Subject: oiling robot for motor end shields

Hello,

We supply assembly benches to makers of power tools. Their operators still oil the motor bearings by hand, and the dose varies. We need a benchtop four-axis oil dispensing robot: three straight moves, and a fourth that turns the part at the needle. We expect to take 600 a year and want to pay no more than 2,800 euros each.

The end shields are up to 75 mm across and 30 mm high. With whatever holds them they weigh up to 1 kg. A ring of 0.05 ml of oil (0.1 Pa s) should be laid in one turn, in 2 s at most. The part's axis must lean anywhere from 35 degrees off upright to level. That angle changes only with the job.

Our existing programs use a field of 300 x 300 mm and 100 mm of height, so the travels must cover that, at 500 mm/s in plan and 250 mm/s in height. The needle should return to a taught point within 0.1 mm. Other jobs put up to 10 kg on the table, with the work 120 mm or more above it, and up to 5 kg on the tool carrier.

Each bench place is 600 mm wide and 750 mm deep, with a shelf 900 mm up. Everything plugged in must fit, including the teaching pendant's plug. Two people must be able to lift the machine, so 45 kg is the limit. There is 230 V single-phase for up to 300 W, and shop air at 0.5 MPa in 6 mm tube. Oil comes in 300 ml cartridges, 54 mm across.

The room is dry, and IP20 is enough, but oil will be spilt on the machine and must not reach the electrics. At an emergency stop or a mains failure the drives must lose power, the needle must not drop and the oil must stop.

Regards

---

**Who moves: the needle or the part**

The brief asks for 300 x 300 x 100 mm, 10 kg on the table, 5 kg on the tool carrier and a part that turns while it leans. A SCARA arm is the first alternative. With its column 100 mm behind the field it must reach √(150² + 400²) = 427 mm, where 5 kg tilts its bearings with 21 N m and a direct motor's step of 1/6,400 turn is already 0.4 mm. That means large bearings and reducers, which 2,800 euros will not buy. A bridge that travels over a fixed table needs guides and a drive on both sides. I choose a fixed portal: the head moves across (X) and down (Z), and the table moves fore and aft (Y).

The portal also keeps the posts light. X can push with 155 N, or 78 N a post, 428 mm above the upper base bolts. A 30 x 90 hollow post has I = 123,000 mm⁴ in its weak direction. As a free column it would give 0.24 mm; with the beam holding both tops square it gives a quarter, about 0.06 mm, and only at peak force.

**Belts, and a needle that must not drop**

At 500 mm/s a ball screw of 10 mm lead turns at 3,000 rpm, where a stepper has little torque left. A 20-tooth HTD 3M pulley moves the belt 60 mm a turn, so 500 rpm is enough. On 24 V a NEMA 23 stepper gives 0.67 N m at 600 rpm. At a pitch radius of 9.55 mm that is 70 N. The loaded table is about 13.7 kg (10 kg plus table, carriage and rotary unit), so it still gains 5.1 m/s² at 600 mm/s. Servos would add cost without need. All four axes use the same motor size, without encoders, which serves the price.

A belt lets Z fall when the power goes. The slide with 5 kg weighs about 67 N. A power-off brake of 2 N m holds 2 / 0.00955 = 209 N at the belt. An extension spring takes 9 to 36 N off the motor over the travel, but safety does not rest on it. The motor gives 110 N at 320 mm/s.

The belt would load the motor's shaft sideways. It pulls 22 mm from the motor's face, so I run the shaft on to a bearing 36 mm out, in a bracket over the pulley. With the motor's own bearing some 6 mm behind its face, the outer one takes about 28 / 42, or two thirds, of the pull.

X and Y each have two MGN15 rails, 48 mm apart. A 5 kg tool on the needle's line hangs 121 mm ahead of the X rails: 5.9 N m, or a pair of 124 N across them. On Z the same tool hangs 67 mm ahead of the belt that holds it, so one rail with two blocks 67 mm apart carries it with 49 N a block.

The three beds share one core: rail seats, belt channel, motor seat. Pulley bracket, idler block, belt clamp, stop blocks and home flag are therefore the same on every axis. Polyurethane buffers end each travel. The loaded table at 600 mm/s brings ½ x 13.7 x 0.6² = 2.5 J; I estimate that a pair stops it within 5 mm with 1,500 N, which is still to be tested.

**Leaning and turning the part**

A motor for the lean would be a fifth drive for an angle that changes only with the job. Instead the spindle block is clamped by hand between two cheeks, with a pivot screw and a clamp screw on each side. The range is 30 to 90 degrees from upright. Nearer upright the motor would meet the table, which already has an 80 mm notch for it.

The turning axis R is driven directly. A 1 kg disc of 43 mm radius has 0.0009 kg m²; bringing it to 120 rpm in 0.1 s takes 0.12 N m, against 1.2 N m available. The 12 mm stainless spindle runs in two 6001 bearings. A hub with a skirt throws oil clear of them.

With the spindle level its axis lies 257 mm above the bench, while the needle normally comes down to 275. A longer Z travel would lengthen the whole head. I make the valve plate reversible on its dowels instead: turned end for end, it lowers the tip to 256.

**Dosing**

A metering pump doses by volume but costs more than a spring-closed needle valve fed from a pressurised cartridge. Through a 0.5 mm bore, 29 mm long, 1 bar drives π x 0.25⁴ x 0.1 / (8 x 10⁻⁷ x 29) = 53 mm³/s. A ring of 0.05 ml takes 0.95 s. The price I pay is that the dose follows the oil's viscosity, and with it the room's temperature. As a varying dose is what the brief wants to end, this stays open: the spread must be measured, and the buyer asked how much is allowed. If it is too wide, the valve's open time must be corrected for temperature.

**Making 600 a year**

A die-casting tool at perhaps 20,000 euros would add 33 euros to one piece in the first year. An extrusion die at perhaps 2,000 adds about 3. So base sides, console, posts, beds and cover strips are 6063 extrusions; they need constant sections, and only rail seats, motor seats, ends and openings are milled. The machine holds about 15 kg of extrusion. In steel the same sections would add some 28 kg and break the 45 kg limit.

Carriages, pulley brackets, cheeks and spindle block are milled from 6061. Decks, post caps and Y end caps are laser-cut 5052. Tray, rear panel and motor covers are bent or flat DC01. Spindle, hub and platter are turned, and the nest is turned acetal with three stainless pins for the part. Motors, guides, belts, bearings, valve, power supply and drivers are bought.

**Oil above, electrics below**

The electrics sit on a tray in the base. Each deck lies in slots, on 3 mm foam squeezed to 2. The lead hole's collar stands 4 mm above the deck and the base's rim only 2, so a puddle runs over the rim first.

Leads and air tubes for the head climb inside the left post and pass through a cable chain. The table's chain bends at only 21.5 mm, so the R motor gets four single flexible cores of 1.6 mm, bent at 13 diameters.

The stop switch cuts the drivers' relay, sets the Z brake, shuts the valve and vents the cartridge. A mains failure does the same, since all four fall back without 24 V.

**Assembly and service**

Each linear module is built and tensioned on the bench; only Z gets its carriage later, once its housing is screwed on. Dowels then locate Y bed, posts, beam and Z housing. Tray, console, decks and rear panel follow, then the Y cover and the rotary unit. A hole in the left post lets a key reach the X belt's tension screw. The stop block at the motor's end comes off before the pulley bracket.

**Check against the brief**

- Travel: met. 304, 304 and 104 mm between buffers; home is sensed 2 mm before the end.
- Speed: met by calculation, 600 mm/s in plan and 320 in height.
- Return within 0.1 mm: to be tested. One step is 60 / 6,400 = 0.009 mm; belt stretch comes on top.
- Ring in 2 s: met by calculation, 0.95 s at 1 bar.
- Lean: the angle is met, 30 to 90 degrees. When level, the tip passes the axis by only 1 mm, and the needle's hub keeps it a few millimetres off the face of a large part. Oil would fall past that face, so such jobs need a second needle in the box, which isn't in the model yet, with 38 mm of free tube, 16 more than the fitted one; the ring then takes 0.95 x 45 / 29 = 1.5 s. This needle still points down along the face, so whether the oil takes on it is to be tested.
- Part size: met for room. At 35 degrees the raised needle clears a 30 mm part by about 12 mm. The nest's pins stand on a 68 mm circle, so end shields that don't fit them need a nest of their own.
- Loads of 10, 5 and 1 kg: drives and guides are sized for them, with 124 N across the X rails where one MGN15C block is rated for about 5,600 N at rest; to be tested.
- Work 120 mm above the table: met. The needle reaches down to 99 mm above it.
- Space: met without the guard, which has to fit the same bench place. About 524 mm wide with the X chain at its furthest, about 650 deep with the pendant's plug and cord, which leaves 100 if the mains plug stands out further, and just over 800 high at the tube loop.
- Mass: about 38 kg without the guard and up to 45 with it, to be weighed.
- Power: 24 V x 8.9 A = 214 W, or about 250 W from the mains at 85% efficiency. Met.
- Air and cartridge: met, by a 6 mm inlet and a 54 mm collar.
- IP20: to be tested. Spilt oil: not met as drawn, and to be tested once that is changed. The base's vents are 4 mm wide; the chain's notch in the head cover is larger, with only 24 V behind it. Oil that gets past the Y cover meets only a split grommet at the lead hole in the bed's floor, and only the motor's own bearing round its shaft. Neither keeps it from the electrics, and below the console's seal the bed's front end is open to them. Hole, shaft and bed ends must be sealed, and the bed drained to the outside. A puddle that runs over the rear rim comes down on the fan's slots and the mains inlet, so the rear panel needs a drip ledge above them. One that runs over the front rim reaches the console's keypad, buttons and stop switch, which are drawn without gaskets and need them.
- Stop: met for oil and drive power. The brake holds the needle, but how far it sinks before the brake bites is to be tested.
- Price: not costed. Parts and work at 600 a year, guard and seals included, must be added up against the 2,800 euros before release. Equal motors, shared module parts, extrusions and a hand-set lean serve it.

One weak spot I can't accept: X and Y have no brake and may coast to their buffers after a stop, which can strike or trap a hand. The working space needs a clear guard, so that points can be taught with it shut, with a door switch in the stop circuit, of 45 - 38 = 7 kg at most; the measured coasting time decides whether the door must also lock.

Weak spots I accept: Each change of part opens the door, which cuts the drives and vents the cartridge; homing and filling it with air again lengthen the cycle. Only wipers and covers protect the rails. The valve's channel has 0.15 mm of play over 26 mm, which can become about 0.5 mm at the tip, so the needle's position is checked after cleaning.

Open points, not yet in the model that follows:
- Hand protection and the oil paths through the Y bed and over the front and rear rims hold up its release.
- Lost steps go unseen until the next homing. A slip is at least four full steps, or 1.2 mm, where 0.1 is allowed, so after each part, before the door opens and cuts the drives, the controller must check its count against the home switches, and report that part if they differ.
- The second needle for level jobs must be added, and the dose's spread measured and agreed with the buyer.

design.py (build123d, millimetres) builds the pieces and their assembly, and ends with product, the parts list, where each made piece names the folder of its shop programs. Part 1 of 4:

FILE: design.py
"""Benchtop four-axis oil dispensing robot: a gantry with X and Z, a table on Y, and a tilted rotary nest R."""

import math
from collections import defaultdict

from build123d import *


# ---------------------------------------------------------------- fasteners
PITCH = {3: 0.5, 4: 0.7, 5: 0.8, 6: 1.0, 8: 1.25}
CLEARANCE = {3: 3.4, 4: 4.5, 5: 5.5, 6: 6.6}
COUNTERBORE = {3: 6.5, 4: 8, 5: 9.5}
CAP_HEAD = {3: 5.5, 4: 7, 5: 8.5, 6: 10}  # ISO 4762
KEY = {3: 2.5, 4: 3, 5: 4, 6: 5}
CLINCH = {3: (4.2, 6.3, 1.5), 4: (5.4, 7.9, 2)}  # self-clinching nuts: hole, body, height
DOWEL, FRAME_DOWEL, DOWEL_SEAT = (4, 10), (6, 12), 6  # ISO 2338 m6 in H7 holes: diameter, length; depth pressed in
DOWEL_SLOT = (2, 0.05)  # the second pin of a pair stands in a slot that is so much longer and wider
STUD_D, STUD_L = 4, 10  # flush self-clinching stud

# ---------------------------------------------------------------- base
BASE_X = 230
BASE_FRONT, BASE_REAR = 13, 490
BASE_BOTTOM, BASE_TOP = 20, 135
SIDE_FRONT, SIDE_WEB, SIDE_FLANGE = 17, 8, 8
SIDE_INNER = BASE_X - SIDE_WEB
SIDE_PORTS = [(217, 33), (217, 122)]
STRIP_X, STRIP_W, STRIP_H, STRIP_NECK, STRIP_BARB = 214, 5, 4, 2, 0.5
DECK_T, DECK_Z, PLAY = 3, 130, 0.5  # the play is left round what is sawn or cut
DECK_TOP = DECK_Z + DECK_T
DECK_SLOT_IN, DECK_SLOT_OUT = 56, 209
SEAL_T, SEAL_GAP, SEAL_W, BUTT_SEAL_W, LEDGE_T = 3, 2, 3, 7, 3  # foam strips round the decks, squeezed by a third
DECK_LEDGE, DECK_Y = DECK_Z - SEAL_GAP, (BASE_FRONT + SEAL_GAP, BASE_REAR - SEAL_GAP)
DECK_EARTH = (150, 468)
CROSS_W, CROSS_H, CROSS_Y, CROSS_SCREWS = 40, 20, (95, 345), (-11, 11)
CROSS_DOWEL_Y = 12
TRAY_T, TRAY_X, TRAY_SCREW_X, TRAY_SCREW_Y = 2, 195, 187, (25, 180, 330, 478)
TRAY_TOP = BASE_BOTTOM + TRAY_T
FOOT_X, FOOT_Y, FOOT_D, FOOT_ROOM = 206, (65, 440), 40, 2
REAR_T = 1.5

# ---------------------------------------------------------------- console
CONSOLE_WALL, CONSOLE_END_T = 3, 2
CONSOLE_X = BASE_X - CONSOLE_END_T
SLOPE, SLOPE_TOP_Y, NOSE_Y, NOSE_BOTTOM = 42, -5, -46, 77
NOSE_TOP = BASE_TOP - (SLOPE_TOP_Y - NOSE_Y) * math.tan(math.radians(SLOPE))
APRON_Y, APRON_TOP = -33, 62
CONSOLE_PORTS = [(2, 129), (-40, 87), (-27, 26)]
PANEL = Plane((0, SLOPE_TOP_Y, BASE_TOP), x_dir=(1, 0, 0), z_dir=(0, -math.sin(math.radians(SLOPE)), math.cos(math.radians(SLOPE))))
APRON = Plane((0, APRON_Y, 47), x_dir=(1, 0, 0), z_dir=(0, -1, 0))
PANEL_ROW = -23
KEYPAD_X, KEYPAD_CUT = -74.5, (110, 35)
BUTTON_X, STOP_X, START_X = (28, 78), 128, 178
BUTTON_THREAD, STOP_THREAD = 19, 16
ROCKER_X, ROCKER_CUT = 143, (28, 22)
USB_X, USB_CUT, USB_SCREWS = -68.5, (18, 10), 30
DSUB_X, DSUB_CUT, DSUB_SCREWS, DSUB_FLANGE = -145, (20.5, 11.4), 25, 1  # D-sub 9, shell size E
DSUB_REAR_SHELL = (19.3, 10.7)

# ---------------------------------------------------------------- gantry
POST_W, POST_FRONT, POST_REAR, POST_TOP = 30, 385, 475, 582
POST_WALL, POST_END_WALL, POST_CAP_T = 3.5, 6, 3
POST_X, POST_Y = BASE_X + POST_W / 2, (POST_FRONT + POST_REAR) / 2
POST_CAP_SCREWS = (-42, 42)
POST_SCREWS = [(y, z) for y in (400, 460) for z in (50, 105)]
POST_DOWELS = [(POST_Y, z) for z in (46, 110)]
DUCT_LOW, DUCT_HIGH = (430, 78, 48, 20), (451, 533, 34, 30)  # cable openings: y, z, width, height
DUCT_CORNER = 6
BEAM_Y, BEAM_Z, BEAM_HALF, BEAM_WALL = 404, 533, 47, 4
BEAM_BACK = BEAM_Y - POST_REAR
BEAM_PORTS = [(b, c) for b in (-38, 38) for c in (-14, -58)]
BEAM_DOWELS = [(b, -2.5) for b in (-41.5, 41.5)]
BEAM_WINDOW_X, BEAM_WINDOW = 186, (80, 60)
BEAM_OUTLET = (-182, -40.5, 36, 23)  # cable opening in the top: a, c, length, width
X_COVER_HALF, X_COVER_SCREW_X, COVER_SCREW_B = 255, 251, 15
SPACER_W, SPACER_T = 24, 7
HOOD_T, HOOD_W, HOOD_H, HOOD_D, HOOD_SCREW_X, HOOD_SCREW_Z = 1.5, 82, 64, 36, 53, 20  # X motor cover

# ---------------------------------------------------------------- linear modules
# Each has its own frame: a along the travel with home at -a, b across
BED_BACK, BED_FLOOR, SHELF, SHOULDER, BED_LIP = -28, -22, -6, 1, 15
CHANNEL_B, CHANNEL_WALL = 15.5, 4
RAIL_B, RAIL_W, RAIL_H, RAIL_PITCH = 24, 15, 10, 40  # MGN15
SEAT_B, SEAT_STOCK = (-RAIL_B - RAIL_W / 2, RAIL_B + RAIL_W / 2 + 0.5), 0.4  # the first shoulder sets the master rail
BLOCK_L, BLOCK_W, BLOCK_TOP, BLOCK_HOLES, BLOCK_A = 42, 32, 16, (20, 25), 33.5  # MGN15C
CARRIAGE_L, CARRIAGE_T = 110, 8
CARRIAGE_TOP = BLOCK_TOP + CARRIAGE_T
WING_IN, WING_OUT, WING_B, WING_TOP = 40.5, 53, 45.5, 32
HEAD_SCREW_A, TOOL_SCREW_A, TOOL_SPARE_A = (-37, 37), (-17.5, 17.5), (-52.5, 52.5)
Y_WING_IN, Y_WING_OUT, Y_WING_B, Y_WING_TOP, Y_WING_A = 62, 73, 68, 36, 50
COVER_W, COVER_T, COVER_C = 78, 3, 26
MOTOR_W, MOTOR_L, MOTOR_FLANGE, MOTOR_HOLES, MOTOR_PILOT = 56.4, 76, 5, 47.14, 38.1  # NEMA 23
PILOT_SEAT = MOTOR_PILOT + 0.05
MOTOR_CAPS, SHAFT_D, SHAFT_L, SHAFT_FLAT, SOCKET = (9, 12), 8, 21, 3.5, (-10, MOTOR_W / 2 - 3, -70)
LONG_SHAFT_L, FLAT_Z = 38, (5, 15)  # the belt motors' shafts run on through the pulley into an outer bearing
BRAKE_L, BRAKE_DISC, BRAKE_SOCKET = 38, (42, -86, -82), (0, MOTOR_W / 2 - 3, -102)  # disc: diameter, from, to
PULLEY_TEETH, BELT_PITCH, PULLEY_D, PULLEY_FLANGE, PULLEY_L, PULLEY_HUB = 20, 3, 18.3, 23, 18, 7  # HTD 3M
BELT_W, BELT_T, BELT_C = 15, 1.3, -6
BELT_B = PULLEY_D / 2
WHEEL_C = BELT_C - PULLEY_L / 2
DEGREES_A_MM = 360 / (PULLEY_TEETH * BELT_PITCH)
IDLER_BEARING, PULLEY_BEARING = (5, 13, 4, 7.6), (SHAFT_D, 12, 3.5, 9.2)  # 695 and MR128: bore, outside, width, inner ring
BOND_PLAY = 0.02  # the thin rings of the MR128 are bonded with retaining compound; a press fit would pinch them
ARM_SEAT = PULLEY_BEARING[1] + BOND_PLAY
ARM_W, ARM_C, ARM_ROOT_A, ARM_BORE = 14.6, (4, 10), 13, 10.5  # the pulley bracket's arm passes between the guide blocks
ARM_FOOT_A, ARM_FOOT_W, ARM_SCREW_B, ARM_SINK = (20, 33), 28, 8.5, 7.5
SHIM_T, STRAP_W, STRAP_T, STRAP_NOSE, STRAP_BORE = 1, 10, 5, 7, IDLER_BEARING[0] + 0.05
STRAP_C, AXLE_L = WHEEL_C + PULLEY_L + SHIM_T, PULLEY_L + 2 * SHIM_T + STRAP_T
SLEEVE_BORE, SLEEVE_D = 5.1, 7.5
TENSIONER_W, TENSIONER_T, TENSIONER_A, TENSIONER_SLOT_A, TENSIONER_B = 30.4, 6, (-9, 24), 17, 9
PILLAR_A, TENSION_C = (13, TENSIONER_A[1]), BED_FLOOR + TENSIONER_T / 2
ANCHOR_A, ANCHOR_L = 31, 8
CLAMP_L, CLAMP_BACK, CLAMP_BOTTOM, CLAMP_PLATE_T = 24, -7, -21, 2
CLAMP_LAND, CLAMP_CHANNEL = BELT_B + BELT_T - 0.15, 17.4
CLAMP_MOUNT = [(a, -2.5) for a in (-7, 7)]
CLAMP_SCREWS = [(a, BELT_C + c) for a, b in CLAMP_MOUNT for c in (-11.5, 11.5)]
# A pair of buffers takes the loaded table at full speed in under 5 mm; the flag stays clear of its switch for 7.
BUFFER_D, BUFFER_H, BUFFER_THREAD, BUFFER_STUD, BUFFER_PITCH = 10, 15, 4, 6, 12
STOP_T, STOP_W, STOP_NECK_H, STOP_TOE_L, STOP_TOE_T = 7.5, BUFFER_PITCH + BUFFER_D, ARM_C[1] + 1, 10, 8
SWITCH_B, SWITCH_A, SWITCH_SCREWS = 21.5, 11, [(-7, 1), (-7, 7)]
SWITCH_SOCKET_C, LEAD_HOLE = 12.5, 7  # the lead's JST GH plug, 6.5 across its corners, passes the hole
FLAG_T, FLAG_BOTTOM, FLAG_REACH, FLAG_SCREW_B = 1, 11, SWITCH_A + 2, (9, 15)
SPRING_B, SPRING_C, SPRING_D, SPRING_WIRE, SPRING_COILS, SPRING_FREE = 35, 8.5, 12, 1.3, 92, 140
SPRING_TENSION = 7  # newtons, wound in
SPRING_TOP_A, SPRING_CARRIAGE_A, SPRING_POST_D = -143, 50.5, 4

HEAD_X, Y_MIDDLE, TABLE_Y, Z_MIDDLE, SLIDE_Z = -143, 260, 140, 540, 588
Y_SEAT = 132
Z_BACK = BEAM_Y - WING_TOP
X_FRAME = Plane((0, BEAM_Y, BEAM_Z), x_dir=(1, 0, 0), z_dir=(0, -1, 0)).location
Y_FRAME = Plane((0, Y_MIDDLE, Y_SEAT), x_dir=(0, 1, 0), z_dir=(0, 0, 1)).location
Z_FRAME = Plane((HEAD_X, Z_BACK + BED_BACK, Z_MIDDLE), x_dir=(0, 0, -1), z_dir=(0, -1, 0)).location
LONG = dict(travel=304, rail=420, rails=(-RAIL_B, RAIL_B), motor=196, idler=-185, lead=(-225, 9))
SHORT = dict(travel=104, rail=220, rails=(-RAIL_B,), motor=-100, idler=89, lead=(-140, -6))

Y_BED_HALF, Y_BED_WALL, Y_BED_FOOT, Y_BED_SCREW_B = 60, 8, 74, 67
Y_ENDS = (DECK_Y[0] - Y_MIDDLE, BASE_REAR - Y_MIDDLE)
Y_COVER_TOP, Y_CAP_T = 32, 1.5
Y_CAP_LOW, Y_CAP_HIGH = (44.5, 11.5), (55.5, 29)
Z_HALF, Z_WALL, Z_ENDS, Z_CAP_T, Z_PORT = 45, 3, (-151, 131), 8, (24, -14)
HEAD_T, HEAD_REAR, HEAD_Z, HEAD_SCREW_Z = 1.5, 492, (607, 699), (620, 680)  # Z motor cover
HEAD_GROMMET, GROMMET_HOLE = (-160, 426), 20
BRACKET_T, BRACKET_X, BRACKET_REAR, BRACKET_TOP, BRACKET_SCREWS = 2, (-140, -100), 452, 691, [(-132, 684), (-108, 684)]

# ---------------------------------------------------------------- cable chains
# Each lies in an upright plane: t runs from the fixed end toward the bend, z is up.
LINK, END_SCREWS, END_L = 20, (15.5, 24.5), 30
X_CHAIN = dict(name="X", w=40, h=20, side=5, bar=2.5, lift=1, bend=45, links=24, origin=(-104, 429, 591), way=(1, 0, 0), end=-6, rise=94)
Y_CHAIN = dict(name="Y", w=24, h=15, side=4, bar=2, lift=2.2, bend=57, links=12, origin=(-95, 175, 142.7), way=(0, -1, 0), end=125, rise=43)
SHELF_Z = X_CHAIN["origin"][2] + X_CHAIN["rise"] - X_CHAIN["h"] / 2 - X_CHAIN["lift"]
DECK_GROMMET, DECK_COLLAR = (Y_CHAIN["origin"][0], 228), 4  # its collar stands above the base's rim

# ---------------------------------------------------------------- table and rotary unit
TABLE_W, TABLE_D, TABLE_T = 200, 180, 8
TABLE_Z = Y_SEAT + Y_WING_TOP
TABLE_TOP = TABLE_Z + TABLE_T
TABLE_NOTCH_X, TABLE_NOTCH_W = -79, 80  # the R motor swings into it with its plug and cores
PIVOT = (-74.5, 135, 271)
TILT, TILT_RANGE = 42, (30, 90)
CHEEK_W, CHEEK_T, CHEEK_LEFT, CHEEK_ABOVE, CHEEK_SCREWS = 50, 10, 6, 8, (5, 33)
SLOT_R, SLOT_W, SLOT_SWEEP = 33, 5.3, 90
# The rotary unit's frame: the spindle's axis is z, from the motor's face; x leans down to the right.
R_BLOCK_W, R_BLOCK_H, R_PIVOT = 57, 55, (-14, 26)
R_CLAMP = (R_PIVOT[0] + SLOT_R * math.cos(math.radians(TILT_RANGE[0])), R_PIVOT[1] + SLOT_R * math.sin(math.radians(TILT_RANGE[0])))
R_FRAME = Pos(*PIVOT) * Rot(0, TILT, 0) * Pos(-R_PIVOT[0], 0, -R_PIVOT[1])
R_NOTCH_X, R_NOTCH_Z, R_SWITCH_Z = -19.5, (22, 42), 34.5
INDEX_THREAD, INDEX_PITCH, INDEX_L = 5, 0.5, 18  # inductive sensor M5 x 0.5
R_BEARING, R_BORE = (12, 28, 8, 17.1), 24  # 6001: bore, outside, width, inner ring
R_SEAT_Z = R_BLOCK_H - 2 * R_BEARING[2]
CLIP_GROOVE, CLIP_T, CLIP_LUG = (29.4, 1.3), 1.2, 4.8  # DIN 472, 28 mm
JOURNAL_D = R_BEARING[0] + 0.01  # m5, ground
R_SHOULDER_D, HUB_SPACER_BORE = 16, R_BEARING[0] + 0.1
COUPLING_D, COUPLING_Z, COUPLING_SCREW_Y = 20, (10, 32), 6.5
RETAINER_D, RETAINER_T, RETAINER_PCD = 42, 1.5, 35
HUB_D, HUB_Z, HUB_RECESS, HUB_NECK, HUB_SET_Z = 46, (55.5, 69.5, 72), (43.5, 59), 32, 64.5
PLATTER_D, PLATTER_T, PLATTER_PCD, SPIGOT_H = 86, 8, 23, 3
NEST_T, NEST_BORE, NEST_PCD, NEST_TURN = 11, 54, 68, 20
PIN_D, PIN_FIT, PIN_SHANK, PIN_COLLAR, PIN_TIP = 3, 0.03, 8, (4.5, 3), (2.5, 10)
SPINDLE_TOP, SPINDLE_FLAT, INDEX_D, INDEX_FLAT = 78, 5.5, 20, 8.5
SPARE_NEST, SPARE_TURN = (146, 128), 78

# ---------------------------------------------------------------- tool
# The tool's frame: x across from the head's middle, y up from the bench, z forward from the tool plate's face.
TOOL_T, TOOL_X, TOOL_Z, TOOL_KNEE, TOOL_TOE = 8, (-53, 94), (455, 655), 514, 72
TOOL = Plane((HEAD_X, Z_BACK + BED_BACK - WING_TOP - TOOL_T, 0), x_dir=(1, 0, 0), z_dir=(0, -1, 0)).location
TOOL_ROWS = (465.5, 489, 512.5, 536)
TOOL_GRID = [(x, z) for x in (-22.5, 22.5) for z in TOOL_ROWS] + [(x, z) for x in (-33, 33) for z in TOOL_ROWS[:2]]
VALVE_PLATE_W, VALVE_PLATE_Z, VALVE_PLATE_T = 58, (456, 482), 8
VALVE_PLATE_SCREWS = [(x, TOOL_ROWS[0]) for x in (-22.5, 22.5)]
VALVE_PLATE_DOWELS, VALVE_PLATE_DOWEL_SEAT = [(x, TOOL_ROWS[0], 0) for x in (-8, 8)], 5
VALVE_W, VALVE_Z, VALVE_SCREWS = 26, (445, 484, 545), [(-8, 475), (8, 475)]
VALVE_CHANNEL_W, VALVE_CHANNEL_H, VALVE_SEAMS = VALVE_W + 0.15, 2, (487, 535)
VALVE_OUT = VALVE_PLATE_T + VALVE_W / 2
VALVE_AIR = [(538, VALVE_OUT - 6), (503, VALVE_OUT + 6)]
# Oil of 0.1 Pa s leaves the 21 G needle at 0.05 ml a second for each bar: 0.06 ml a ring at 1 bar, 0.01 ml in a shot of 0.2 s.
NOZZLE_Z, NEEDLE_Z, NEEDLE_D, NEEDLE_BORE = 412, 375, 0.8, 0.5
STEM_D, STEM_Z, STEM_LIFT, PISTON_D, PISTON_Z = 3, 450, 2, 18, (515, 521)
CHAMBER_Z, VALVE_TOP = (VALVE_AIR[1][0] - 3, VALVE_AIR[0][0] + 3), VALVE_Z[2] + 3
ADJUSTER_THREAD, ADJUSTER_PITCH, ADJUSTER_TIP = 6, 0.5, -8
HOSE_D, HOSE_BORE, HOSE_GRIP, HOSE_BEND = 6, 4, 6, 23
FEED_Z, FEED_OUT, FEED_ANGLE, FEED_L = 463, 42, 43, 19
CARTRIDGE_X, CARTRIDGE_OUT, CARTRIDGE_D, CARTRIDGE_Z, OIL_Z = 60, FEED_OUT, 54, (492, 510, 680), 548
COLLAR_D, COLLAR_Z, COLLAR_T, COLLAR_SCREWS, COLLAR_CLAMP = 72, 603, 8, (2, 22), 31.5
SEAT_W, SEAT_Z, SEAT_T, SEAT_SCREWS = 23, 463, 6, (-6, 6)
OUTLET_KNOB_Z, OUTLET_KNOB_D, OUTLET_KNOB_TURN = 482, 15, 25

# ---------------------------------------------------------------- electrics and air
SUPPLY_AT, SUPPLY_SIZE, SUPPLY_HOLES = (120, 310), (115, 215, 30), (50, 150)
DRIVER_AT = {"x": (-135, 300), "z": (-45, 300), "r": (-135, 165), "y": (-45, 165)}
DRIVER_SIZE, DRIVER_HOLES = (75.5, 118, 34), 112
BOARD_AT, BOARD_SIZE, BOARD_T, BOARD_HOLES, STANDOFF_L = (67, 97), (140, 130), 1.6, (130, 120), 10
BOARD_Z, STANDOFF_HOLE = BASE_BOTTOM + STANDOFF_L, CLINCH[3][0]
# Plugs of the controller: the middle of each on the board.
BOARD_PLUGS = {"supply": (52, 57), "stop": (33, 57), "solenoid": (18, 57), "dump": (5, 57), "brake": (-8, 57), "driver z": (-22, 57), "driver x": (-37, 57), "driver y": (-52, 57),
               "rail": (-63, 42), "driver r": (-63, 26), "home x": (-63, 9), "home z": (-63, -5), "home r": (-63, -19), "home y": (-63, -33),
               "pendant": (-46, -58), "usb": (-27, -58), "keypad": (-8, -58), "reset": (12, -58), "purge": (26, -58), "start": (44, -58), "interlock": (63, -43), "fan": (63, -28)}
TERMINAL_H = 10
RELAY_AT, RELAY_HOLES = (40, 184), 58
LIMITER_AT, LIMITER_HOLES = (28, 260), 70
SOLENOID_AT, DUMP_AT, SOLENOID_HOLES = (-110, 400), (-110, 432), 20
TRAY_EARTHS = {"mains": (165, 445), "tray": (120, 445), "front": (172, 24), "under left": (-DECK_EARTH[0], DECK_EARTH[1]), "under right": DECK_EARTH}
SIDE_EARTH, CONSOLE_EARTH, REAR_EARTH = (TRAY_SCREW_X, 440), (185, -8), (-170, 36)
MAINS_D, MAINS_X = 3.5, 200  # 1 mm2 cores, each in a second sleeve; they run along the right side, away from the board
TRAY_VENTS = [(x, y) for x in range(-160, -39, 12) for y in (45, 85)]
REAR = Plane((0, BASE_REAR + REAR_T, 76), x_dir=(-1, 0, 0), z_dir=(0, 1, 0))
INLET_X, INLET_CUT, INLET_SCREWS = -170, (28, 32), 38  # IEC 60320 C14
FAN_X, FAN_W, FAN_HOLES = -110, 60, 50
REGULATOR_X, REGULATOR_THREAD, GAUGE_Y, GAUGE_D = 100, 22, 34, 25
FILTER_X, FILTER_W, FILTER_PORT_Y, FILTER_EARS = 142, 28, 22, [(-18, 3, 0), (18, 3, 0)]
AIR_INLET, AIR_INLET_THREAD = (190, -14), 14

UP, DOWN, RIGHT, LEFT, BACK, FRONT = (0, 0, 1), (0, 0, -1), (1, 0, 0), (-1, 0, 0), (0, 1, 0), (0, -1, 0)
ON_BASE = (Align.CENTER, Align.CENTER, Align.MIN)
CUT = Mode.SUBTRACT


# ================================================================ features
def block(x, y, z, mode=Mode.ADD):
    """A box between three pairs of limits."""
    with Locations((sum(x) / 2, sum(y) / 2, sum(z) / 2)):
        Box(abs(x[1] - x[0]), abs(y[1] - y[0]), abs(z[1] - z[0]), mode=mode)


def patch(x, y, mode=Mode.ADD, radius=0):
    """A rectangle of a sketch between two pairs of limits."""
    with Locations((sum(x) / 2, sum(y) / 2)):
        w, h = abs(x[1] - x[0]), abs(y[1] - y[0])
        RectangleRounded(w, h, radius, mode=mode) if radius else Rectangle(w, h, mode=mode)


def boss(d, spots, way, length, mode=Mode.ADD):
    with Locations(*[Plane(spot, z_dir=way) for spot in spots]):
        Cylinder(d / 2, length, align=ON_BASE, mode=mode)


def drill(d, spots, way, depth):
    boss(d, spots, way, depth, CUT)


def tap(size, spots, way, depth):
    """Blind threads, with the core hole three pitches deeper."""
    drill(size, spots, way, depth)
    drill(size - PITCH[size], spots, way, depth + 3 * PITCH[size])


def dowel_hole(d, spots, way, depth):
    """Blind and reamed; the drilled hole goes a little deeper and ends in its 118 degree point."""
    core, deep = d - 0.2, depth + 0.5
    drill(d, spots, way, depth)
    drill(core, spots, way, deep)
    with Locations(*[Plane(spot, z_dir=way).offset(deep) for spot in spots]):
        Cone(core / 2, 0, core / 2 / math.tan(math.radians(59)), align=ON_BASE, mode=CUT)


def dowel_slot(d, spot, along, way, depth):
    """It keeps the piece from turning about the first pin, whatever the distance between the two."""
    with BuildSketch(Plane(spot, x_dir=along, z_dir=way)) as slot:
        SlotOverall(d + DOWEL_SLOT[0], d + DOWEL_SLOT[1])
    extrude(slot.sketch, depth, mode=CUT)


def counterbore(size, spots, way, depth, sink):
    drill(CLEARANCE[size], spots, way, depth)
    drill(COUNTERBORE[size], spots, way, sink)


def lead_in(d, spots, way, size):
    """A 90 degree cone at the mouth of a hole of diameter d."""
    with Locations(*[Plane(spot, z_dir=way) for spot in spots]):
        Cone(d / 2 + size, d / 2, size, align=ON_BASE, mode=CUT)


def countersink(size, spots, way, depth):
    """For ISO 10642 heads."""
    drill(CLEARANCE[size], spots, way, depth)
    lead_in(CLEARANCE[size], spots, way, (2.24 * size - CLEARANCE[size]) / 2)


def window(plane, x, y, w, h, radius, depth):
    with BuildSketch(plane) as opening:
        patch((x - w / 2, x + w / 2), (y - h / 2, y + h / 2), radius=radius)
    extrude(opening.sketch, -depth, mode=CUT)


def screw_port(size, spot, angle):
    """An open screw port of an extrusion, at the tap's core size; its slit points along angle."""
    core = size - PITCH[size]
    with Locations(Location(spot, angle)):
        Circle(core / 2, mode=CUT)
        Rectangle(1.5 * size, core / 2, align=(Align.MIN, Align.CENTER), mode=CUT)


def turned(*outline, mode=Mode.ADD):
    """Revolves an outline of (radius, z) points about z."""
    with BuildSketch(Plane.XZ) as half:
        Polygon(*outline, align=None)
    revolve(half.sketch.faces(), Axis.Z, mode=mode)


def hexagon(flats, z0, z1, mode=Mode.ADD):
    with BuildSketch(Plane.XY.offset(z0)) as outline:
        RegularPolygon(flats / 2, 6, major_radius=False)
    extrude(outline.sketch, z1 - z0, mode=mode)


def slab(w, h, radius, z0, z1, at=(0, 0), mode=Mode.ADD):
    with BuildSketch(Plane.XY.offset(z0)) as outline:
        patch((at[0] - w / 2, at[0] + w / 2), (at[1] - h / 2, at[1] + h / 2), radius=radius)
    extrude(outline.sketch, z1 - z0, mode=mode)


def bent(plane, corners, thickness, length):
    """Sheet that follows the corners with its middle, bent at an inside radius of one thickness."""
    with BuildLine() as middle:
        FilletPolyline(*corners, radius=1.5 * thickness)
    sides = [middle.wire().offset_2d(thickness / 2, side=side, closed=False) for side in (Side.LEFT, Side.RIGHT)]
    ends = [Edge.make_line(p, min((sides[1] @ 0, sides[1] @ 1), key=lambda q: (q - p).length)) for p in (sides[0] @ 0, sides[0] @ 1)]
    section = Face(Wire([*sides[0].edges(), *sides[1].edges(), *ends]))
    extrude(plane.from_local_coords(section), length, dir=plane.z_dir)


def near(shape, spots):
    """The vertices of a sketch that lie at these spots."""
    return [v for v in shape.vertices() if any(math.dist((v.X, v.Y), spot) < 0.01 for spot in spots)]


def grid(w, h, z=0, at=(0, 0)):
    return [(at[0] + i * w / 2, at[1] + j * h / 2, z) for i in (-1, 1) for j in (-1, 1)]


def circle(pcd, count, z=0, start=0):
    return [(pcd / 2 * math.cos(t), pcd / 2 * math.sin(t), z) for k in range(count) for t in [math.radians(start + 360 * k / count)]]


def point(frame, *spot):
    """A spot of a frame, in the product."""
    return tuple((frame * Pos(*spot)).position)


def heading(frame, way):
    return tuple(round(v, 6) + 0.0 for v in Vector(point(frame, *way)) - frame.position)


# ================================================================ base
def side_profile():
    """Channel with a groove for the edge strip, a slot for the deck and a rebate for the tray."""
    with BuildSketch() as profile:
        patch((SIDE_INNER, BASE_X), (BASE_BOTTOM, BASE_TOP))
        patch((TRAY_SCREW_X - 7, BASE_X), (BASE_BOTTOM, BASE_BOTTOM + SIDE_FLANGE))
        patch((DECK_SLOT_OUT - 5, BASE_X), (DECK_LEDGE - LEDGE_T, BASE_TOP))
        patch((0, TRAY_X), (BASE_BOTTOM, TRAY_TOP), CUT)
        patch((0, DECK_SLOT_OUT), (DECK_LEDGE, DECK_TOP), CUT)
        patch((STRIP_X - STRIP_W / 2, STRIP_X + STRIP_W / 2), (BASE_TOP - STRIP_H, BASE_TOP), CUT)
        patch((STRIP_X - STRIP_W / 2 - STRIP_BARB, STRIP_X + STRIP_W / 2 + STRIP_BARB), (BASE_TOP - STRIP_H, BASE_TOP - STRIP_NECK), CUT)
        fillet(near(profile, [(BASE_X, BASE_BOTTOM), (BASE_X, BASE_TOP)]), 2)
        for (x, z), angle in zip(SIDE_PORTS, (135, 225)):
            patch((x - 5, SIDE_INNER), (z - 5, z + 5))
            screw_port(5, (x, z), angle)
    return profile.sketch


CROSS_TOP = Y_SEAT + BED_BACK
CROSS_Z = CROSS_TOP - CROSS_H / 2
SIDE_DOWELS = [(BASE_X, y, z) for y, z in POST_DOWELS + [(y, CROSS_Z) for y in CROSS_Y]]


def base_side(ducted):
    with BuildPart() as side:
        with BuildSketch(Plane.XZ.offset(-BASE_REAR)):
            add(side_profile())
        extrude(amount=BASE_REAR - SIDE_FRONT)
        drill(5, [(x, SIDE_FRONT, z) for x, z in SIDE_PORTS], BACK, 12)
        drill(5, [(x, BASE_REAR, z) for x, z in SIDE_PORTS], FRONT, 12)
        countersink(6, [(BASE_X, y + dy, CROSS_Z) for y in CROSS_Y for dy in CROSS_SCREWS], LEFT, SIDE_WEB)
        drill(6, [(BASE_X, y, z) for y, z in POST_SCREWS], LEFT, SIDE_WEB)
        drill(FRAME_DOWEL[0], SIDE_DOWELS, LEFT, SIDE_WEB)
        drill(4, [(TRAY_SCREW_X, y, BASE_BOTTOM) for y in TRAY_SCREW_Y], UP, SIDE_FLANGE)
        drill(8, [(FOOT_X, y, BASE_BOTTOM) for y in FOOT_Y], UP, SIDE_FLANGE)
        if ducted:
            window(Plane.YZ.offset(BASE_X), *DUCT_LOW, DUCT_CORNER, SIDE_WEB)
            mirror(about=Plane.YZ, mode=Mode.REPLACE)
        else:
            drill(4, [(*SIDE_EARTH, BASE_BOTTOM)], UP, SIDE_FLANGE)
    return side.part


def make_base_side_right():
    return base_side(False)


def make_base_side_left():
    return base_side(True)


def cross_profile():
    with BuildSketch() as profile:
        patch((-CROSS_W / 2, CROSS_W / 2), (-CROSS_H, 0))
    return profile.sketch


CROSS_DOWELS = {LEFT: (-SIDE_INNER, 0, -CROSS_H / 2), RIGHT: (SIDE_INNER, 0, -CROSS_H / 2), UP: (Y_BED_SCREW_B, CROSS_DOWEL_Y, 0)}


def make_cross_member():
    """The rear one is turned end for end, so that the Y bed's two dowels stand diagonally."""
    with BuildPart() as member:
        with BuildSketch(Plane.YZ):
            add(cross_profile())
        extrude(amount=SIDE_INNER, both=True)
        for s in (-1, 1):
            tap(6, [(s * SIDE_INNER, y, -CROSS_H / 2) for y in CROSS_SCREWS], (-s, 0, 0), 15)
        drill(6, [(s * Y_BED_SCREW_B, 0, 0) for s in (-1, 1)], DOWN, CROSS_H)
        for way, spot in CROSS_DOWELS.items():
            dowel_hole(FRAME_DOWEL[0], [spot], -Vector(way), DOWEL_SEAT)
    return member.part


def console_outline(rear):
    with BuildSketch() as outline:
        corners = [(SLOPE_TOP_Y, BASE_TOP), (NOSE_Y, NOSE_TOP), (NOSE_Y, NOSE_BOTTOM), (APRON_Y, APRON_TOP), (APRON_Y, BASE_BOTTOM)]
        Polygon((rear, BASE_TOP), *corners, (rear, BASE_BOTTOM), align=None)
        fillet(near(outline, corners[:4]), 6)
        fillet(near(outline, corners[4:]), 4)
    return outline.sketch


def console_profile():
    with BuildSketch() as profile:
        add(console_outline(BASE_FRONT + 10))
        offset(amount=-CONSOLE_WALL, mode=CUT)
        patch((BASE_FRONT, BASE_FRONT + 20), (0, 2 * BASE_TOP), CUT)
        patch((BASE_FRONT - CONSOLE_WALL, BASE_FRONT), (BASE_TOP - BUTT_SEAL_W, BASE_TOP))  # backs the front seal
        with Locations(*CONSOLE_PORTS):
            RectangleRounded(8, 8, 1)
        for spot, angle in zip(CONSOLE_PORTS, (270, 0, 45)):
            screw_port(4, spot, angle)
    return profile.sketch


def make_console():
    with BuildPart() as console:
        with BuildSketch(Plane.YZ):
            add(console_profile())
        extrude(amount=CONSOLE_X, both=True)
        for s in (-1, 1):
            drill(4, [(s * CONSOLE_X, y, z) for y, z in CONSOLE_PORTS], (-s, 0, 0), 10)
        window(PANEL, KEYPAD_X, PANEL_ROW, *KEYPAD_CUT, 2.5, CONSOLE_WALL)
        drill(BUTTON_THREAD + 0.2, [point(PANEL.location, x, PANEL_ROW) for x in (*BUTTON_X, START_X)], -PANEL.z_dir, CONSOLE_WALL)
        drill(STOP_THREAD + 0.2, [point(PANEL.location, STOP_X, PANEL_ROW)], -PANEL.z_dir, CONSOLE_WALL)
        for x, cut in ((ROCKER_X, ROCKER_CUT), (USB_X, USB_CUT), (DSUB_X, DSUB_CUT)):
            window(APRON, x, 0, *cut, 2.5, CONSOLE_WALL)
        for d, x, span in ((CLEARANCE[3], USB_X, USB_SCREWS), (3, DSUB_X, DSUB_SCREWS)):
            drill(d, [point(APRON.location, x + s * span / 2, 0) for s in (-1, 1)], BACK, CONSOLE_WALL)
        drill(CLEARANCE[4], [(*CONSOLE_EARTH, BASE_BOTTOM)], UP, CONSOLE_WALL)  # earth stud
    return console.part


def console_end(left):
    t = CONSOLE_END_T
    with BuildPart() as end:
        with BuildSketch(Plane.YZ.offset(CONSOLE_X)):
            add(console_outline(BASE_FRONT))
        extrude(amount=t)
        flange = [(BASE_X - t / 2, 0), (BASE_X - t / 2, SIDE_FRONT - t / 2), (DECK_SLOT_OUT + 0.5, SIDE_FRONT - t / 2)]
        bent(Plane.XY.offset(BASE_BOTTOM), flange, t, BASE_TOP - BASE_BOTTOM)
        drill(CLEARANCE[4], [(BASE_X, y, z) for y, z in CONSOLE_PORTS], LEFT, t)
        drill(CLEARANCE[5], [(x, SIDE_FRONT, z) for x, z in SIDE_PORTS], FRONT, t)
        if left:
            mirror(about=Plane.YZ, mode=Mode.REPLACE)
    return end.part


def make_console_end_right():
    return console_end(False)


def make_console_end_left():
    return console_end(True)


def chain_screws(chain, moving):
    """Where the screws of a chain's end link stand, as (x, y)."""
    start, way = Vector(chain["origin"]), Vector(chain["way"])
    return [tuple(start + way * (chain["end"] * moving - t))[:2] for t in END_SCREWS]


def deck(side):
    """It slides in from the rear, in slots of the base side and the Y bed; its seals press it up against their lips, and hold it fore and aft."""
    with BuildPart() as sheet:
        with BuildSketch():
            patch((side * (DECK_SLOT_IN + PLAY), side * (DECK_SLOT_OUT - PLAY)), DECK_Y, radius=1)
        extrude(amount=DECK_T)
        drill(STUD_D, [(side * DECK_EARTH[0], DECK_EARTH[1])], UP, DECK_T)
        if side < 0:
            drill(3, chain_screws(Y_CHAIN, False), UP, DECK_T)
            drill(GROMMET_HOLE, [DECK_GROMMET], UP, DECK_T)
    return sheet.part


def make_deck_right():
    return deck(1)


def make_deck_left():
    return deck(-1)


TRAY_SCREWS = [(s * TRAY_SCREW_X, y, 0) for s in (-1, 1) for y in TRAY_SCREW_Y]
DRIVER_SCREWS = [(x, y + s * DRIVER_HOLES / 2) for x, y in DRIVER_AT.values() for s in (-1, 1)]
RELAY_SCREWS = [(RELAY_AT[0] + s * RELAY_HOLES / 2, RELAY_AT[1]) for s in (-1, 1)]
LIMITER_SCREWS = [(LIMITER_AT[0], LIMITER_AT[1] + s * LIMITER_HOLES / 2) for s in (-1, 1)]
SOLENOID_THREADS = [(s * SOLENOID_HOLES / 2, s * 9, 0) for s in (-1, 1)]
SOLENOID_SCREWS = [(x + dx, y + dy, 0) for x, y in (SOLENOID_AT, DUMP_AT) for dx, dy, _ in SOLENOID_THREADS]
FEET = [(s * FOOT_X, y) for s in (-1, 1) for y in FOOT_Y]


def make_tray():
    """Its edges are relieved, so that it goes in and out between the feet."""
    with BuildPart() as tray:
        with BuildSketch():
            patch((PLAY - TRAY_X, TRAY_X - PLAY), (BASE_FRONT + PLAY, BASE_REAR), radius=2)
            with Locations(*TRAY_VENTS):
                SlotOverall(30, 4, rotation=90, mode=CUT)
            with Locations(*FEET):
                Circle(FOOT_D / 2 + FOOT_ROOM, mode=CUT)
        extrude(amount=TRAY_T)
        drill(CLEARANCE[4], TRAY_SCREWS + SOLENOID_SCREWS + grid(*SUPPLY_HOLES, at=SUPPLY_AT), UP, TRAY_T)
        drill(CLINCH[4][0], DRIVER_SCREWS + RELAY_SCREWS + LIMITER_SCREWS, UP, TRAY_T)
        drill(STANDOFF_HOLE, grid(*BOARD_HOLES, at=BOARD_AT), UP, TRAY_T)  # self-clinching standoffs M3
        drill(CLEARANCE[4], TRAY_EARTHS.values(), UP, TRAY_T)
    return tray.part


REAR_SCREWS = [(s * x, z - REAR.origin.Z, 0) for s in (-1, 1) for x, z in SIDE_PORTS]
INLET_EARS = [(INLET_X + s * INLET_SCREWS / 2, 0, 0) for s in (-1, 1)]
FILTER_SCREWS = [(FILTER_X + x, y, z) for x, y, z in FILTER_EARS]


def make_rear_panel():
    with BuildPart() as panel:
        with BuildSketch():
            patch((-BASE_X, BASE_X), (BASE_BOTTOM - REAR.origin.Z, BASE_TOP - REAR.origin.Z), radius=2)
            for y in range(-21, 22, 7):
                with Locations((FAN_X, y)):
                    SlotOverall(2 * math.sqrt(27 ** 2 - y ** 2), 4, mode=CUT)
        extrude(amount=-REAR_T)
        window(Plane.XY, INLET_X, 0, *INLET_CUT, 2.5, REAR_T)
        drill(CLINCH[3][0], INLET_EARS, DOWN, REAR_T)
        drill(CLEARANCE[5], REAR_SCREWS, DOWN, REAR_T)
        drill(CLEARANCE[4], [*grid(FAN_HOLES, FAN_HOLES, at=(FAN_X, 0)), REAR_EARTH], DOWN, REAR_T)
        drill(CLINCH[4][0], FILTER_SCREWS, DOWN, REAR_T)
        drill(REGULATOR_THREAD + 0.5, [(REGULATOR_X, 0)], DOWN, REAR_T)
        drill(GAUGE_D + 1, [(REGULATOR_X, GAUGE_Y)], DOWN, REAR_T)
        drill(AIR_INLET_THREAD + 0.5, [AIR_INLET], DOWN, REAR_T)
    return panel.part


def make_controller_board():
    with BuildPart() as board:
        slab(*BOARD_SIZE, 0, 0, BOARD_T)
        drill(3.2, grid(*BOARD_HOLES), UP, BOARD_T)
    return board.part


# ================================================================ gantry
BEAM_SCREWS = [(BEAM_Y - c, BEAM_Z + b) for b, c in BEAM_PORTS]
POST_FOOT_DOWELS = [(BASE_X, y, z) for y, z in POST_DOWELS]
POST_HEAD_DOWELS = [(BASE_X, BEAM_Y - c, BEAM_Z + b) for b, c in BEAM_DOWELS]


def post_profile():
    with BuildSketch() as profile:
        patch((BASE_X, BASE_X + POST_W), (POST_FRONT, POST_REAR), radius=2)
        patch((BASE_X + POST_WALL, BASE_X + POST_W - POST_WALL), (POST_FRONT + POST_END_WALL, POST_REAR - POST_END_WALL), CUT, 1)
    return profile.sketch


def post(left):
    with BuildPart() as upright:
        with BuildSketch(Plane.XY.offset(BASE_BOTTOM)):
            add(post_profile())
        extrude(amount=POST_TOP - BASE_BOTTOM)
        drill(CLEARANCE[6], [(BASE_X, y, z) for y, z in POST_SCREWS + BEAM_SCREWS], RIGHT, POST_WALL)
        drill(11, [(BASE_X + POST_W, y, z) for y, z in POST_SCREWS + BEAM_SCREWS], LEFT, POST_WALL)  # access for the screws
        for d, (first, second) in ((FRAME_DOWEL[0], POST_FOOT_DOWELS), (DOWEL[0], POST_HEAD_DOWELS)):
            drill(d, [first], RIGHT, POST_WALL)
            dowel_slot(d, second, UP, RIGHT, POST_WALL)
        drill(3, [(X_COVER_SCREW_X, POST_FRONT, BEAM_Z + s * COVER_SCREW_B) for s in (-1, 1)], BACK, POST_END_WALL)
        tap(3, [(POST_X, POST_Y + y, POST_TOP) for y in POST_CAP_SCREWS], DOWN, 7)
        if left:
            for duct in (DUCT_LOW, DUCT_HIGH):
                window(Plane.YZ.offset(BASE_X + POST_WALL), *duct, DUCT_CORNER, POST_WALL)
            drill(5.5, [(BASE_X, BEAM_Y - TENSION_C, BEAM_Z)], RIGHT, POST_W)  # for the key to the tension screw
            mirror(about=Plane.YZ, mode=Mode.REPLACE)
        else:
            drill(3, [(BEAM_WINDOW_X + HOOD_SCREW_X, POST_REAR, BEAM_Z + s * HOOD_SCREW_Z) for s in (-1, 1)], FRONT, POST_END_WALL)
    return upright.part


def make_post_right():
    return post(False)


def make_post_left():
    return post(True)


def make_post_cap():
    with BuildPart() as cap:
        with BuildSketch():
            RectangleRounded(POST_W, POST_REAR - POST_FRONT, 2)
        extrude(amount=POST_CAP_T)
        countersink(3, [(0, y, POST_CAP_T) for y in POST_CAP_SCREWS], DOWN, POST_CAP_T)
    return cap.part


def make_cover_spacer():
    with BuildPart() as spacer:
        slab(SPACER_W, COVER_W, 1, 0, SPACER_T, (X_COVER_HALF - X_COVER_SCREW_X - SPACER_W / 2, 0))
        drill(CLEARANCE[3], [(0, s * COVER_SCREW_B) for s in (-1, 1)], UP, SPACER_T)
    return spacer.part


def make_x_motor_cover():
    t, x, top, ear = HOOD_T, (HOOD_W + HOOD_T) / 2, HOOD_D + HOOD_T / 2, HOOD_SCREW_X + 6
    with BuildPart() as hood:
        bent(Plane.XZ.offset(-HOOD_H / 2 + 2 * t), [(-ear, t / 2), (-x, t / 2), (-x, top), (x, top), (x, t / 2), (ear, t / 2)], t, HOOD_H - 4 * t)
        y = HOOD_H / 2 + t / 2
        bent(Plane.YZ.offset(-HOOD_W / 2 + 2 * t), [(-y, 0.5), (-y, top), (y, top), (y, 0.5)], t, HOOD_W - 4 * t)
        drill(CLEARANCE[3], grid(2 * HOOD_SCREW_X, 2 * HOOD_SCREW_Z), UP, t)
    return hood.part


# ================================================================ linear modules
def rail_holes(length):
    count = int(length // RAIL_PITCH) + 1
    return [RAIL_PITCH * (k - (count - 1) / 2) for k in range(count)]


def stop_a(module):
    """Where the carriage ends when its buffers meet a stop block."""
    return (module["travel"] + CARRIAGE_L) / 2


def outward(module):
    return math.copysign(1, module["idler"])


def tensioner_screws(module):
    return [(module["idler"] + outward(module) * a, s * TENSIONER_B) for a in (TENSIONER_SLOT_A, ANCHOR_A) for s in (-1, 1)]


ARM_SCREWS = [(sum(ARM_FOOT_A) / 2, s * ARM_SCREW_B, ARM_C[1]) for s in (-1, 1)]


def arm_screws(module):
    return [(module["motor"] - outward(module) * a, b) for a, b, c in ARM_SCREWS]


def stop_spots(module):
    return [(s * (stop_a(module) + BUFFER_H - STOP_TOE_L / 2), -RAIL_B, 0) for s in (-1, 1)]


def switch_screws(module):
    return [(-stop_a(module) - SWITCH_A + a, SWITCH_B + b) for a, b in SWITCH_SCREWS]


def bed_core(half, wall, stock):
    """What the three beds share: two rail seats on hollow shelves, with the belt's channel between them."""
    patch((-half, half), (BED_BACK, BED_LIP))
    patch((wall - half, half - wall), (SHOULDER, BED_LIP), CUT)
    patch((SEAT_B[0] + stock, SEAT_B[1] - stock), (stock, SHOULDER), CUT)
    patch((-CHANNEL_B, CHANNEL_B), (BED_FLOOR, SHOULDER), CUT)
    for s in (-1, 1):
        patch((s * (CHANNEL_B + CHANNEL_WALL), s * (half - wall)), (BED_FLOOR, SHELF), CUT, 1)


def bed_holes(module):
    floor = BED_FLOOR - BED_BACK
    drill(3, [(a, b, 0) for a in rail_holes(module["rail"]) for b in module["rails"]] + switch_screws(module), DOWN, -SHELF)
    drill(5, stop_spots(module), DOWN, -SHELF)
    drill(4, [(a, b, BED_FLOOR) for a, b in tensioner_screws(module) + arm_screws(module)], DOWN, floor)
    drill(LEAD_HOLE, [(*module["lead"], BED_FLOOR)], DOWN, floor)
    drill(4, grid(MOTOR_HOLES, MOTOR_HOLES, BED_BACK, (module["motor"], 0)), UP, floor)
    drill(PULLEY_FLANGE + 2, [(module["motor"], 0, BED_BACK)], UP, floor)
    drill(PILOT_SEAT, [(module["motor"], 0, BED_BACK)], UP, 2)
    lead_in(PILOT_SEAT, [(module["motor"], 0, BED_BACK)], UP, 0.3)


def beam_profile(stock=0):
    inner = BEAM_HALF - BEAM_WALL
    with BuildSketch() as profile:
        bed_core(BEAM_HALF, BEAM_WALL, stock)
        patch((-BEAM_HALF, BEAM_HALF), (BEAM_BACK, BED_BACK))
        patch((-inner, inner), (BEAM_BACK + BEAM_WALL, BED_BACK), CUT, 1)
        fillet(near(profile, [(s * BEAM_HALF, c) for s in (-1, 1) for c in (BEAM_BACK, BED_LIP)]), 2)
        for b, c in BEAM_PORTS:
            with Locations((b, c)):
                Circle(5.5)
            patch((b, math.copysign(inner, b)), (c - 5.5, c + 5.5))
            screw_port(6, (b, c), 180 * (b > 0))
    return profile.sketch


BEAM_END_DOWELS = {s: [(s * BASE_X, b, c) for b, c in BEAM_DOWELS] for s in (-1, 1)}

def make_x_beam():
    with BuildPart() as beam:
        with BuildSketch(Plane.YZ):
            add(beam_profile())
        extrude(amount=BASE_X, both=True)
        bed_holes(LONG)
        for s in (-1, 1):
            drill(6, [(s * BASE_X, b, c) for b, c in BEAM_PORTS], (-s, 0, 0), 15)
            dowel_hole(DOWEL[0], BEAM_END_DOWELS[s], (-s, 0, 0), DOWEL_SEAT)
        window(Plane.XY.offset(BEAM_BACK + BEAM_WALL), BEAM_WINDOW_X, 0, *BEAM_WINDOW, 4, BEAM_WALL)
        drill(3, [(BEAM_WINDOW_X - HOOD_SCREW_X, s * HOOD_SCREW_Z, BEAM_BACK) for s in (-1, 1)], UP, BEAM_WALL)
        window(Plane.XZ.offset(BEAM_WALL - BEAM_HALF), *BEAM_OUTLET, DUCT_CORNER, BEAM_WALL)
        tap(3, [(x, BEAM_HALF, BEAM_Y - y) for x, y in chain_screws(X_CHAIN, False)], FRONT, 7)
    return beam.part


def y_bed_profile(stock=0):
    with BuildSketch() as profile:
        bed_core(Y_BED_HALF, Y_BED_WALL, stock)
        patch((-Y_BED_FOOT, Y_BED_FOOT), (BED_BACK, BED_FLOOR))
        for s in (-1, 1):
            patch((s * (RAIL_B + BLOCK_W / 2 + 1), s * Y_BED_HALF), (BED_LIP - 7, BED_LIP))
            patch((s * DECK_SLOT_IN, s * Y_BED_HALF), (DECK_LEDGE - Y_SEAT, DECK_TOP - Y_SEAT), CUT)
        fillet(near(profile, [(s * Y_BED_HALF, BED_LIP) for s in (-1, 1)]), 1)
    return profile.sketch


Y_BED_SCREWS = [(y - Y_MIDDLE, s * Y_BED_SCREW_B, BED_FLOOR) for y in CROSS_Y for s in (-1, 1)]
Y_BED_DOWELS = [(y + s * CROSS_DOWEL_Y - Y_MIDDLE, -s * Y_BED_SCREW_B, BED_FLOOR) for y, s in zip(CROSS_Y, (1, -1))]


def make_y_bed():
    with BuildPart() as bed:
        with BuildSketch(Plane.YZ.offset(Y_ENDS[0])):
            add(y_bed_profile())
        extrude(amount=Y_ENDS[1] - Y_ENDS[0])
        bed_holes(LONG)
        drill(CLEARANCE[6], Y_BED_SCREWS, DOWN, BED_FLOOR - BED_BACK)
        drill(FRAME_DOWEL[0], Y_BED_DOWELS[:1], DOWN, BED_FLOOR - BED_BACK)
        dowel_slot(FRAME_DOWEL[0], Y_BED_DOWELS[1], RIGHT, DOWN, BED_FLOOR - BED_BACK)
        for a, way in zip(Y_ENDS, (RIGHT, LEFT)):
            tap(3, [(a, s * Y_CAP_LOW[0], Y_CAP_LOW[1]) for s in (-1, 1)], way, 8)
    return bed.part


def y_cover_profile():
    with BuildSketch() as profile:
        patch((-Y_BED_HALF, Y_BED_HALF), (COVER_C, Y_COVER_TOP), radius=1)
        patch((Y_BED_WALL - Y_BED_HALF, Y_BED_HALF - Y_BED_WALL), (0, Y_COVER_TOP - COVER_T), CUT, 1)
    return profile.sketch


def make_y_cover():
    with BuildPart() as cover:
        with BuildSketch(Plane.YZ.offset(Y_ENDS[0])):
            add(y_cover_profile())
        extrude(amount=Y_ENDS[1] - Y_ENDS[0])
        for a, way in zip(Y_ENDS, (RIGHT, LEFT)):
            tap(3, [(a, s * Y_CAP_HIGH[0], Y_CAP_HIGH[1]) for s in (-1, 1)], way, 8)
    return cover.part


Y_CAP_SCREWS = [(s * b, c) for b, c in (Y_CAP_LOW, Y_CAP_HIGH) for s in (-1, 1)]


def make_y_end_cap():
    with BuildPart() as cap:
        with BuildSketch():
            patch((-Y_BED_HALF, Y_BED_HALF), (BASE_TOP + PLAY - Y_SEAT, Y_COVER_TOP), radius=1)
        extrude(amount=Y_CAP_T)
        drill(3.2, Y_CAP_SCREWS, UP, Y_CAP_T)
    return cap.part


def z_housing_profile(stock=0):
    with BuildSketch() as profile:
        bed_core(Z_HALF, Z_WALL, stock)
        fillet(near(profile, [(s * Z_HALF, c) for s in (-1, 1) for c in (BED_BACK, BED_LIP)]), 1.5)
        b, c = Z_PORT
        for s in (-1, 1):
            with Locations((s * b, c)):
                Circle(4)
            patch((s * (CHANNEL_B + CHANNEL_WALL), s * b), (c - 4, c + 4))
            screw_port(4, (s * b, c), 180 * (s < 0))
    return profile.sketch


HOUSING_SCREWS = [(Z_MIDDLE - BEAM_Z + s * WING_B, b, BED_FLOOR) for s in (-1, 1) for b in HEAD_SCREW_A]
HOUSING_DOWELS = [(Z_MIDDLE - BEAM_Z + s * WING_B, 0, BED_FLOOR) for s in (-1, 1)]
HEAD_SCREW_C = (BED_BACK + BED_FLOOR) / 2


def make_z_housing():
    with BuildPart() as housing:
        with BuildSketch(Plane.YZ.offset(Z_ENDS[0])):
            add(z_housing_profile())
        extrude(amount=Z_ENDS[1] - Z_ENDS[0])
        bed_holes(SHORT)
        drill(CLEARANCE[5], HOUSING_SCREWS, DOWN, BED_FLOOR - BED_BACK)
        drill(DOWEL[0], HOUSING_DOWELS[:1], DOWN, BED_FLOOR - BED_BACK)
        dowel_slot(DOWEL[0], HOUSING_DOWELS[1], RIGHT, DOWN, BED_FLOOR - BED_BACK)
        drill(9, [(a, b, SHOULDER) for a, b, c in HOUSING_SCREWS], DOWN, SHOULDER - SHELF)  # access for the screws
        drill(4, [(SPRING_TOP_A, SPRING_B, SHOULDER)], DOWN, SHOULDER - SHELF)
        drill(4, [(Z_MIDDLE - z, x - HEAD_X, BED_BACK) for x, z in BRACKET_SCREWS], UP, BED_FLOOR - BED_BACK)
        for s in (-1, 1):
            tap(3, [(Z_MIDDLE - z, s * Z_HALF, HEAD_SCREW_C) for z in HEAD_SCREW_Z], (0, -s, 0), 6)
        for a, way in zip(Z_ENDS, (RIGHT, LEFT)):
            drill(4, [(a, s * Z_PORT[0], Z_PORT[1]) for s in (-1, 1)], way, 11)
    return housing.part


def make_z_end_cap():
    """Closes the housing and carries the cover strip; drawn with x across and y out of the rail seat."""
    with BuildPart() as cap:
        with BuildSketch() as outline:
            Polygon((-Z_HALF, BED_BACK), (Z_HALF, BED_BACK), (Z_HALF, BED_LIP), (COVER_W / 2, COVER_C), (-COVER_W / 2, COVER_C), (-Z_HALF, BED_LIP), align=None)
            fillet(outline.vertices(), 1.5)
        extrude(amount=Z_CAP_T)
        counterbore(4, [(s * Z_PORT[0], Z_PORT[1], Z_CAP_T) for s in (-1, 1)], DOWN, Z_CAP_T, 4.5)
        tap(3, [(s * COVER_SCREW_B, COVER_C, Z_CAP_T / 2) for s in (-1, 1)], FRONT, 7)
        drill(CLEARANCE[4], [(0, TENSION_C, 0)], UP, Z_CAP_T)  # for the key to the tension screw
    return cap.part


def strip_profile():
    with BuildSketch() as profile:
        patch((-COVER_W / 2, COVER_W / 2), (COVER_C, COVER_C + COVER_T))
        fillet(profile.vertices().group_by(Axis.Y)[-1], 2)
    return profile.sketch


def cover_strip(ends, inset):
    with BuildPart() as strip:
        with BuildSketch(Plane.YZ.offset(ends[0])):
            add(strip_profile())
        extrude(amount=ends[1] - ends[0])
        drill(CLEARANCE[3], [(a, s * COVER_SCREW_B, COVER_C) for a in (ends[0] + inset, ends[1] - inset) for s in (-1, 1)], UP, COVER_T)
    return strip.part


def make_x_cover():
    return cover_strip((-X_COVER_HALF, X_COVER_HALF), X_COVER_HALF - X_COVER_SCREW_X)


def make_z_cover():
    return cover_strip((Z_ENDS[0] - Z_CAP_T, Z_ENDS[1] + Z_CAP_T), Z_CAP_T / 2)


def block_screws(rails, c):
    return [spot for a in (-BLOCK_A, BLOCK_A) for b in rails for spot in grid(*BLOCK_HOLES, c, (a, b))]


FLAG_SCREWS = [(-CARRIAGE_L / 2, b, BLOCK_TOP + CARRIAGE_T / 2) for b in FLAG_SCREW_B]
BUFFER_SEATS = {s: [(s * CARRIAGE_L / 2, k * BUFFER_PITCH / 2 - RAIL_B, BLOCK_TOP + CARRIAGE_T / 2) for k in (-1, 1)] for s in (-1, 1)}
DATUM_PINS = [(s * BLOCK_A, (BLOCK_W + DOWEL[0]) / 2 - RAIL_B, CARRIAGE_TOP) for s in (-1, 1)]
WING_DOWELS, Y_WING_DOWELS = ([(0, s * b, top) for s in (-1, 1)] for b, top in ((WING_B, WING_TOP), (Y_WING_B, Y_WING_TOP)))


def carriage_body(wing_in, wing_out, wing_top, dowels):
    """A shallow U: the cover strip passes between its wings. Two pins lie against the master rail's blocks, and two more locate what it carries."""
    ends = (-CARRIAGE_L / 2, CARRIAGE_L / 2)
    block(ends, (-wing_out, wing_out), (BLOCK_TOP, wing_top))
    block(ends, (-wing_in, wing_in), (CARRIAGE_TOP, wing_top), CUT)
    counterbore(3, block_screws(LONG["rails"], CARRIAGE_TOP), DOWN, CARRIAGE_T, 3.5)
    counterbore(4, [(a, b, CARRIAGE_TOP) for a, b in CLAMP_MOUNT], DOWN, CARRIAGE_T, 4.5)
    tap(3, FLAG_SCREWS, RIGHT, 6)
    for s, seats in BUFFER_SEATS.items():
        tap(BUFFER_THREAD, seats, (-s, 0, 0), BUFFER_STUD + 1)
    drill(DOWEL[0], DATUM_PINS, DOWN, CARRIAGE_T)
    dowel_hole(DOWEL[0], dowels, DOWN, DOWEL_SEAT)


def make_carriage():
    """For X and Z."""
    with BuildPart() as carriage:
        carriage_body(WING_IN, WING_OUT, WING_TOP, WING_DOWELS)
        drill(5, [(a, s * WING_B, WING_TOP) for a in HEAD_SCREW_A + TOOL_SCREW_A for s in (-1, 1)], DOWN, WING_TOP - BLOCK_TOP)
        drill(4, [(SPRING_CARRIAGE_A, SPRING_B, BLOCK_TOP)], UP, CARRIAGE_T)
    return carriage.part
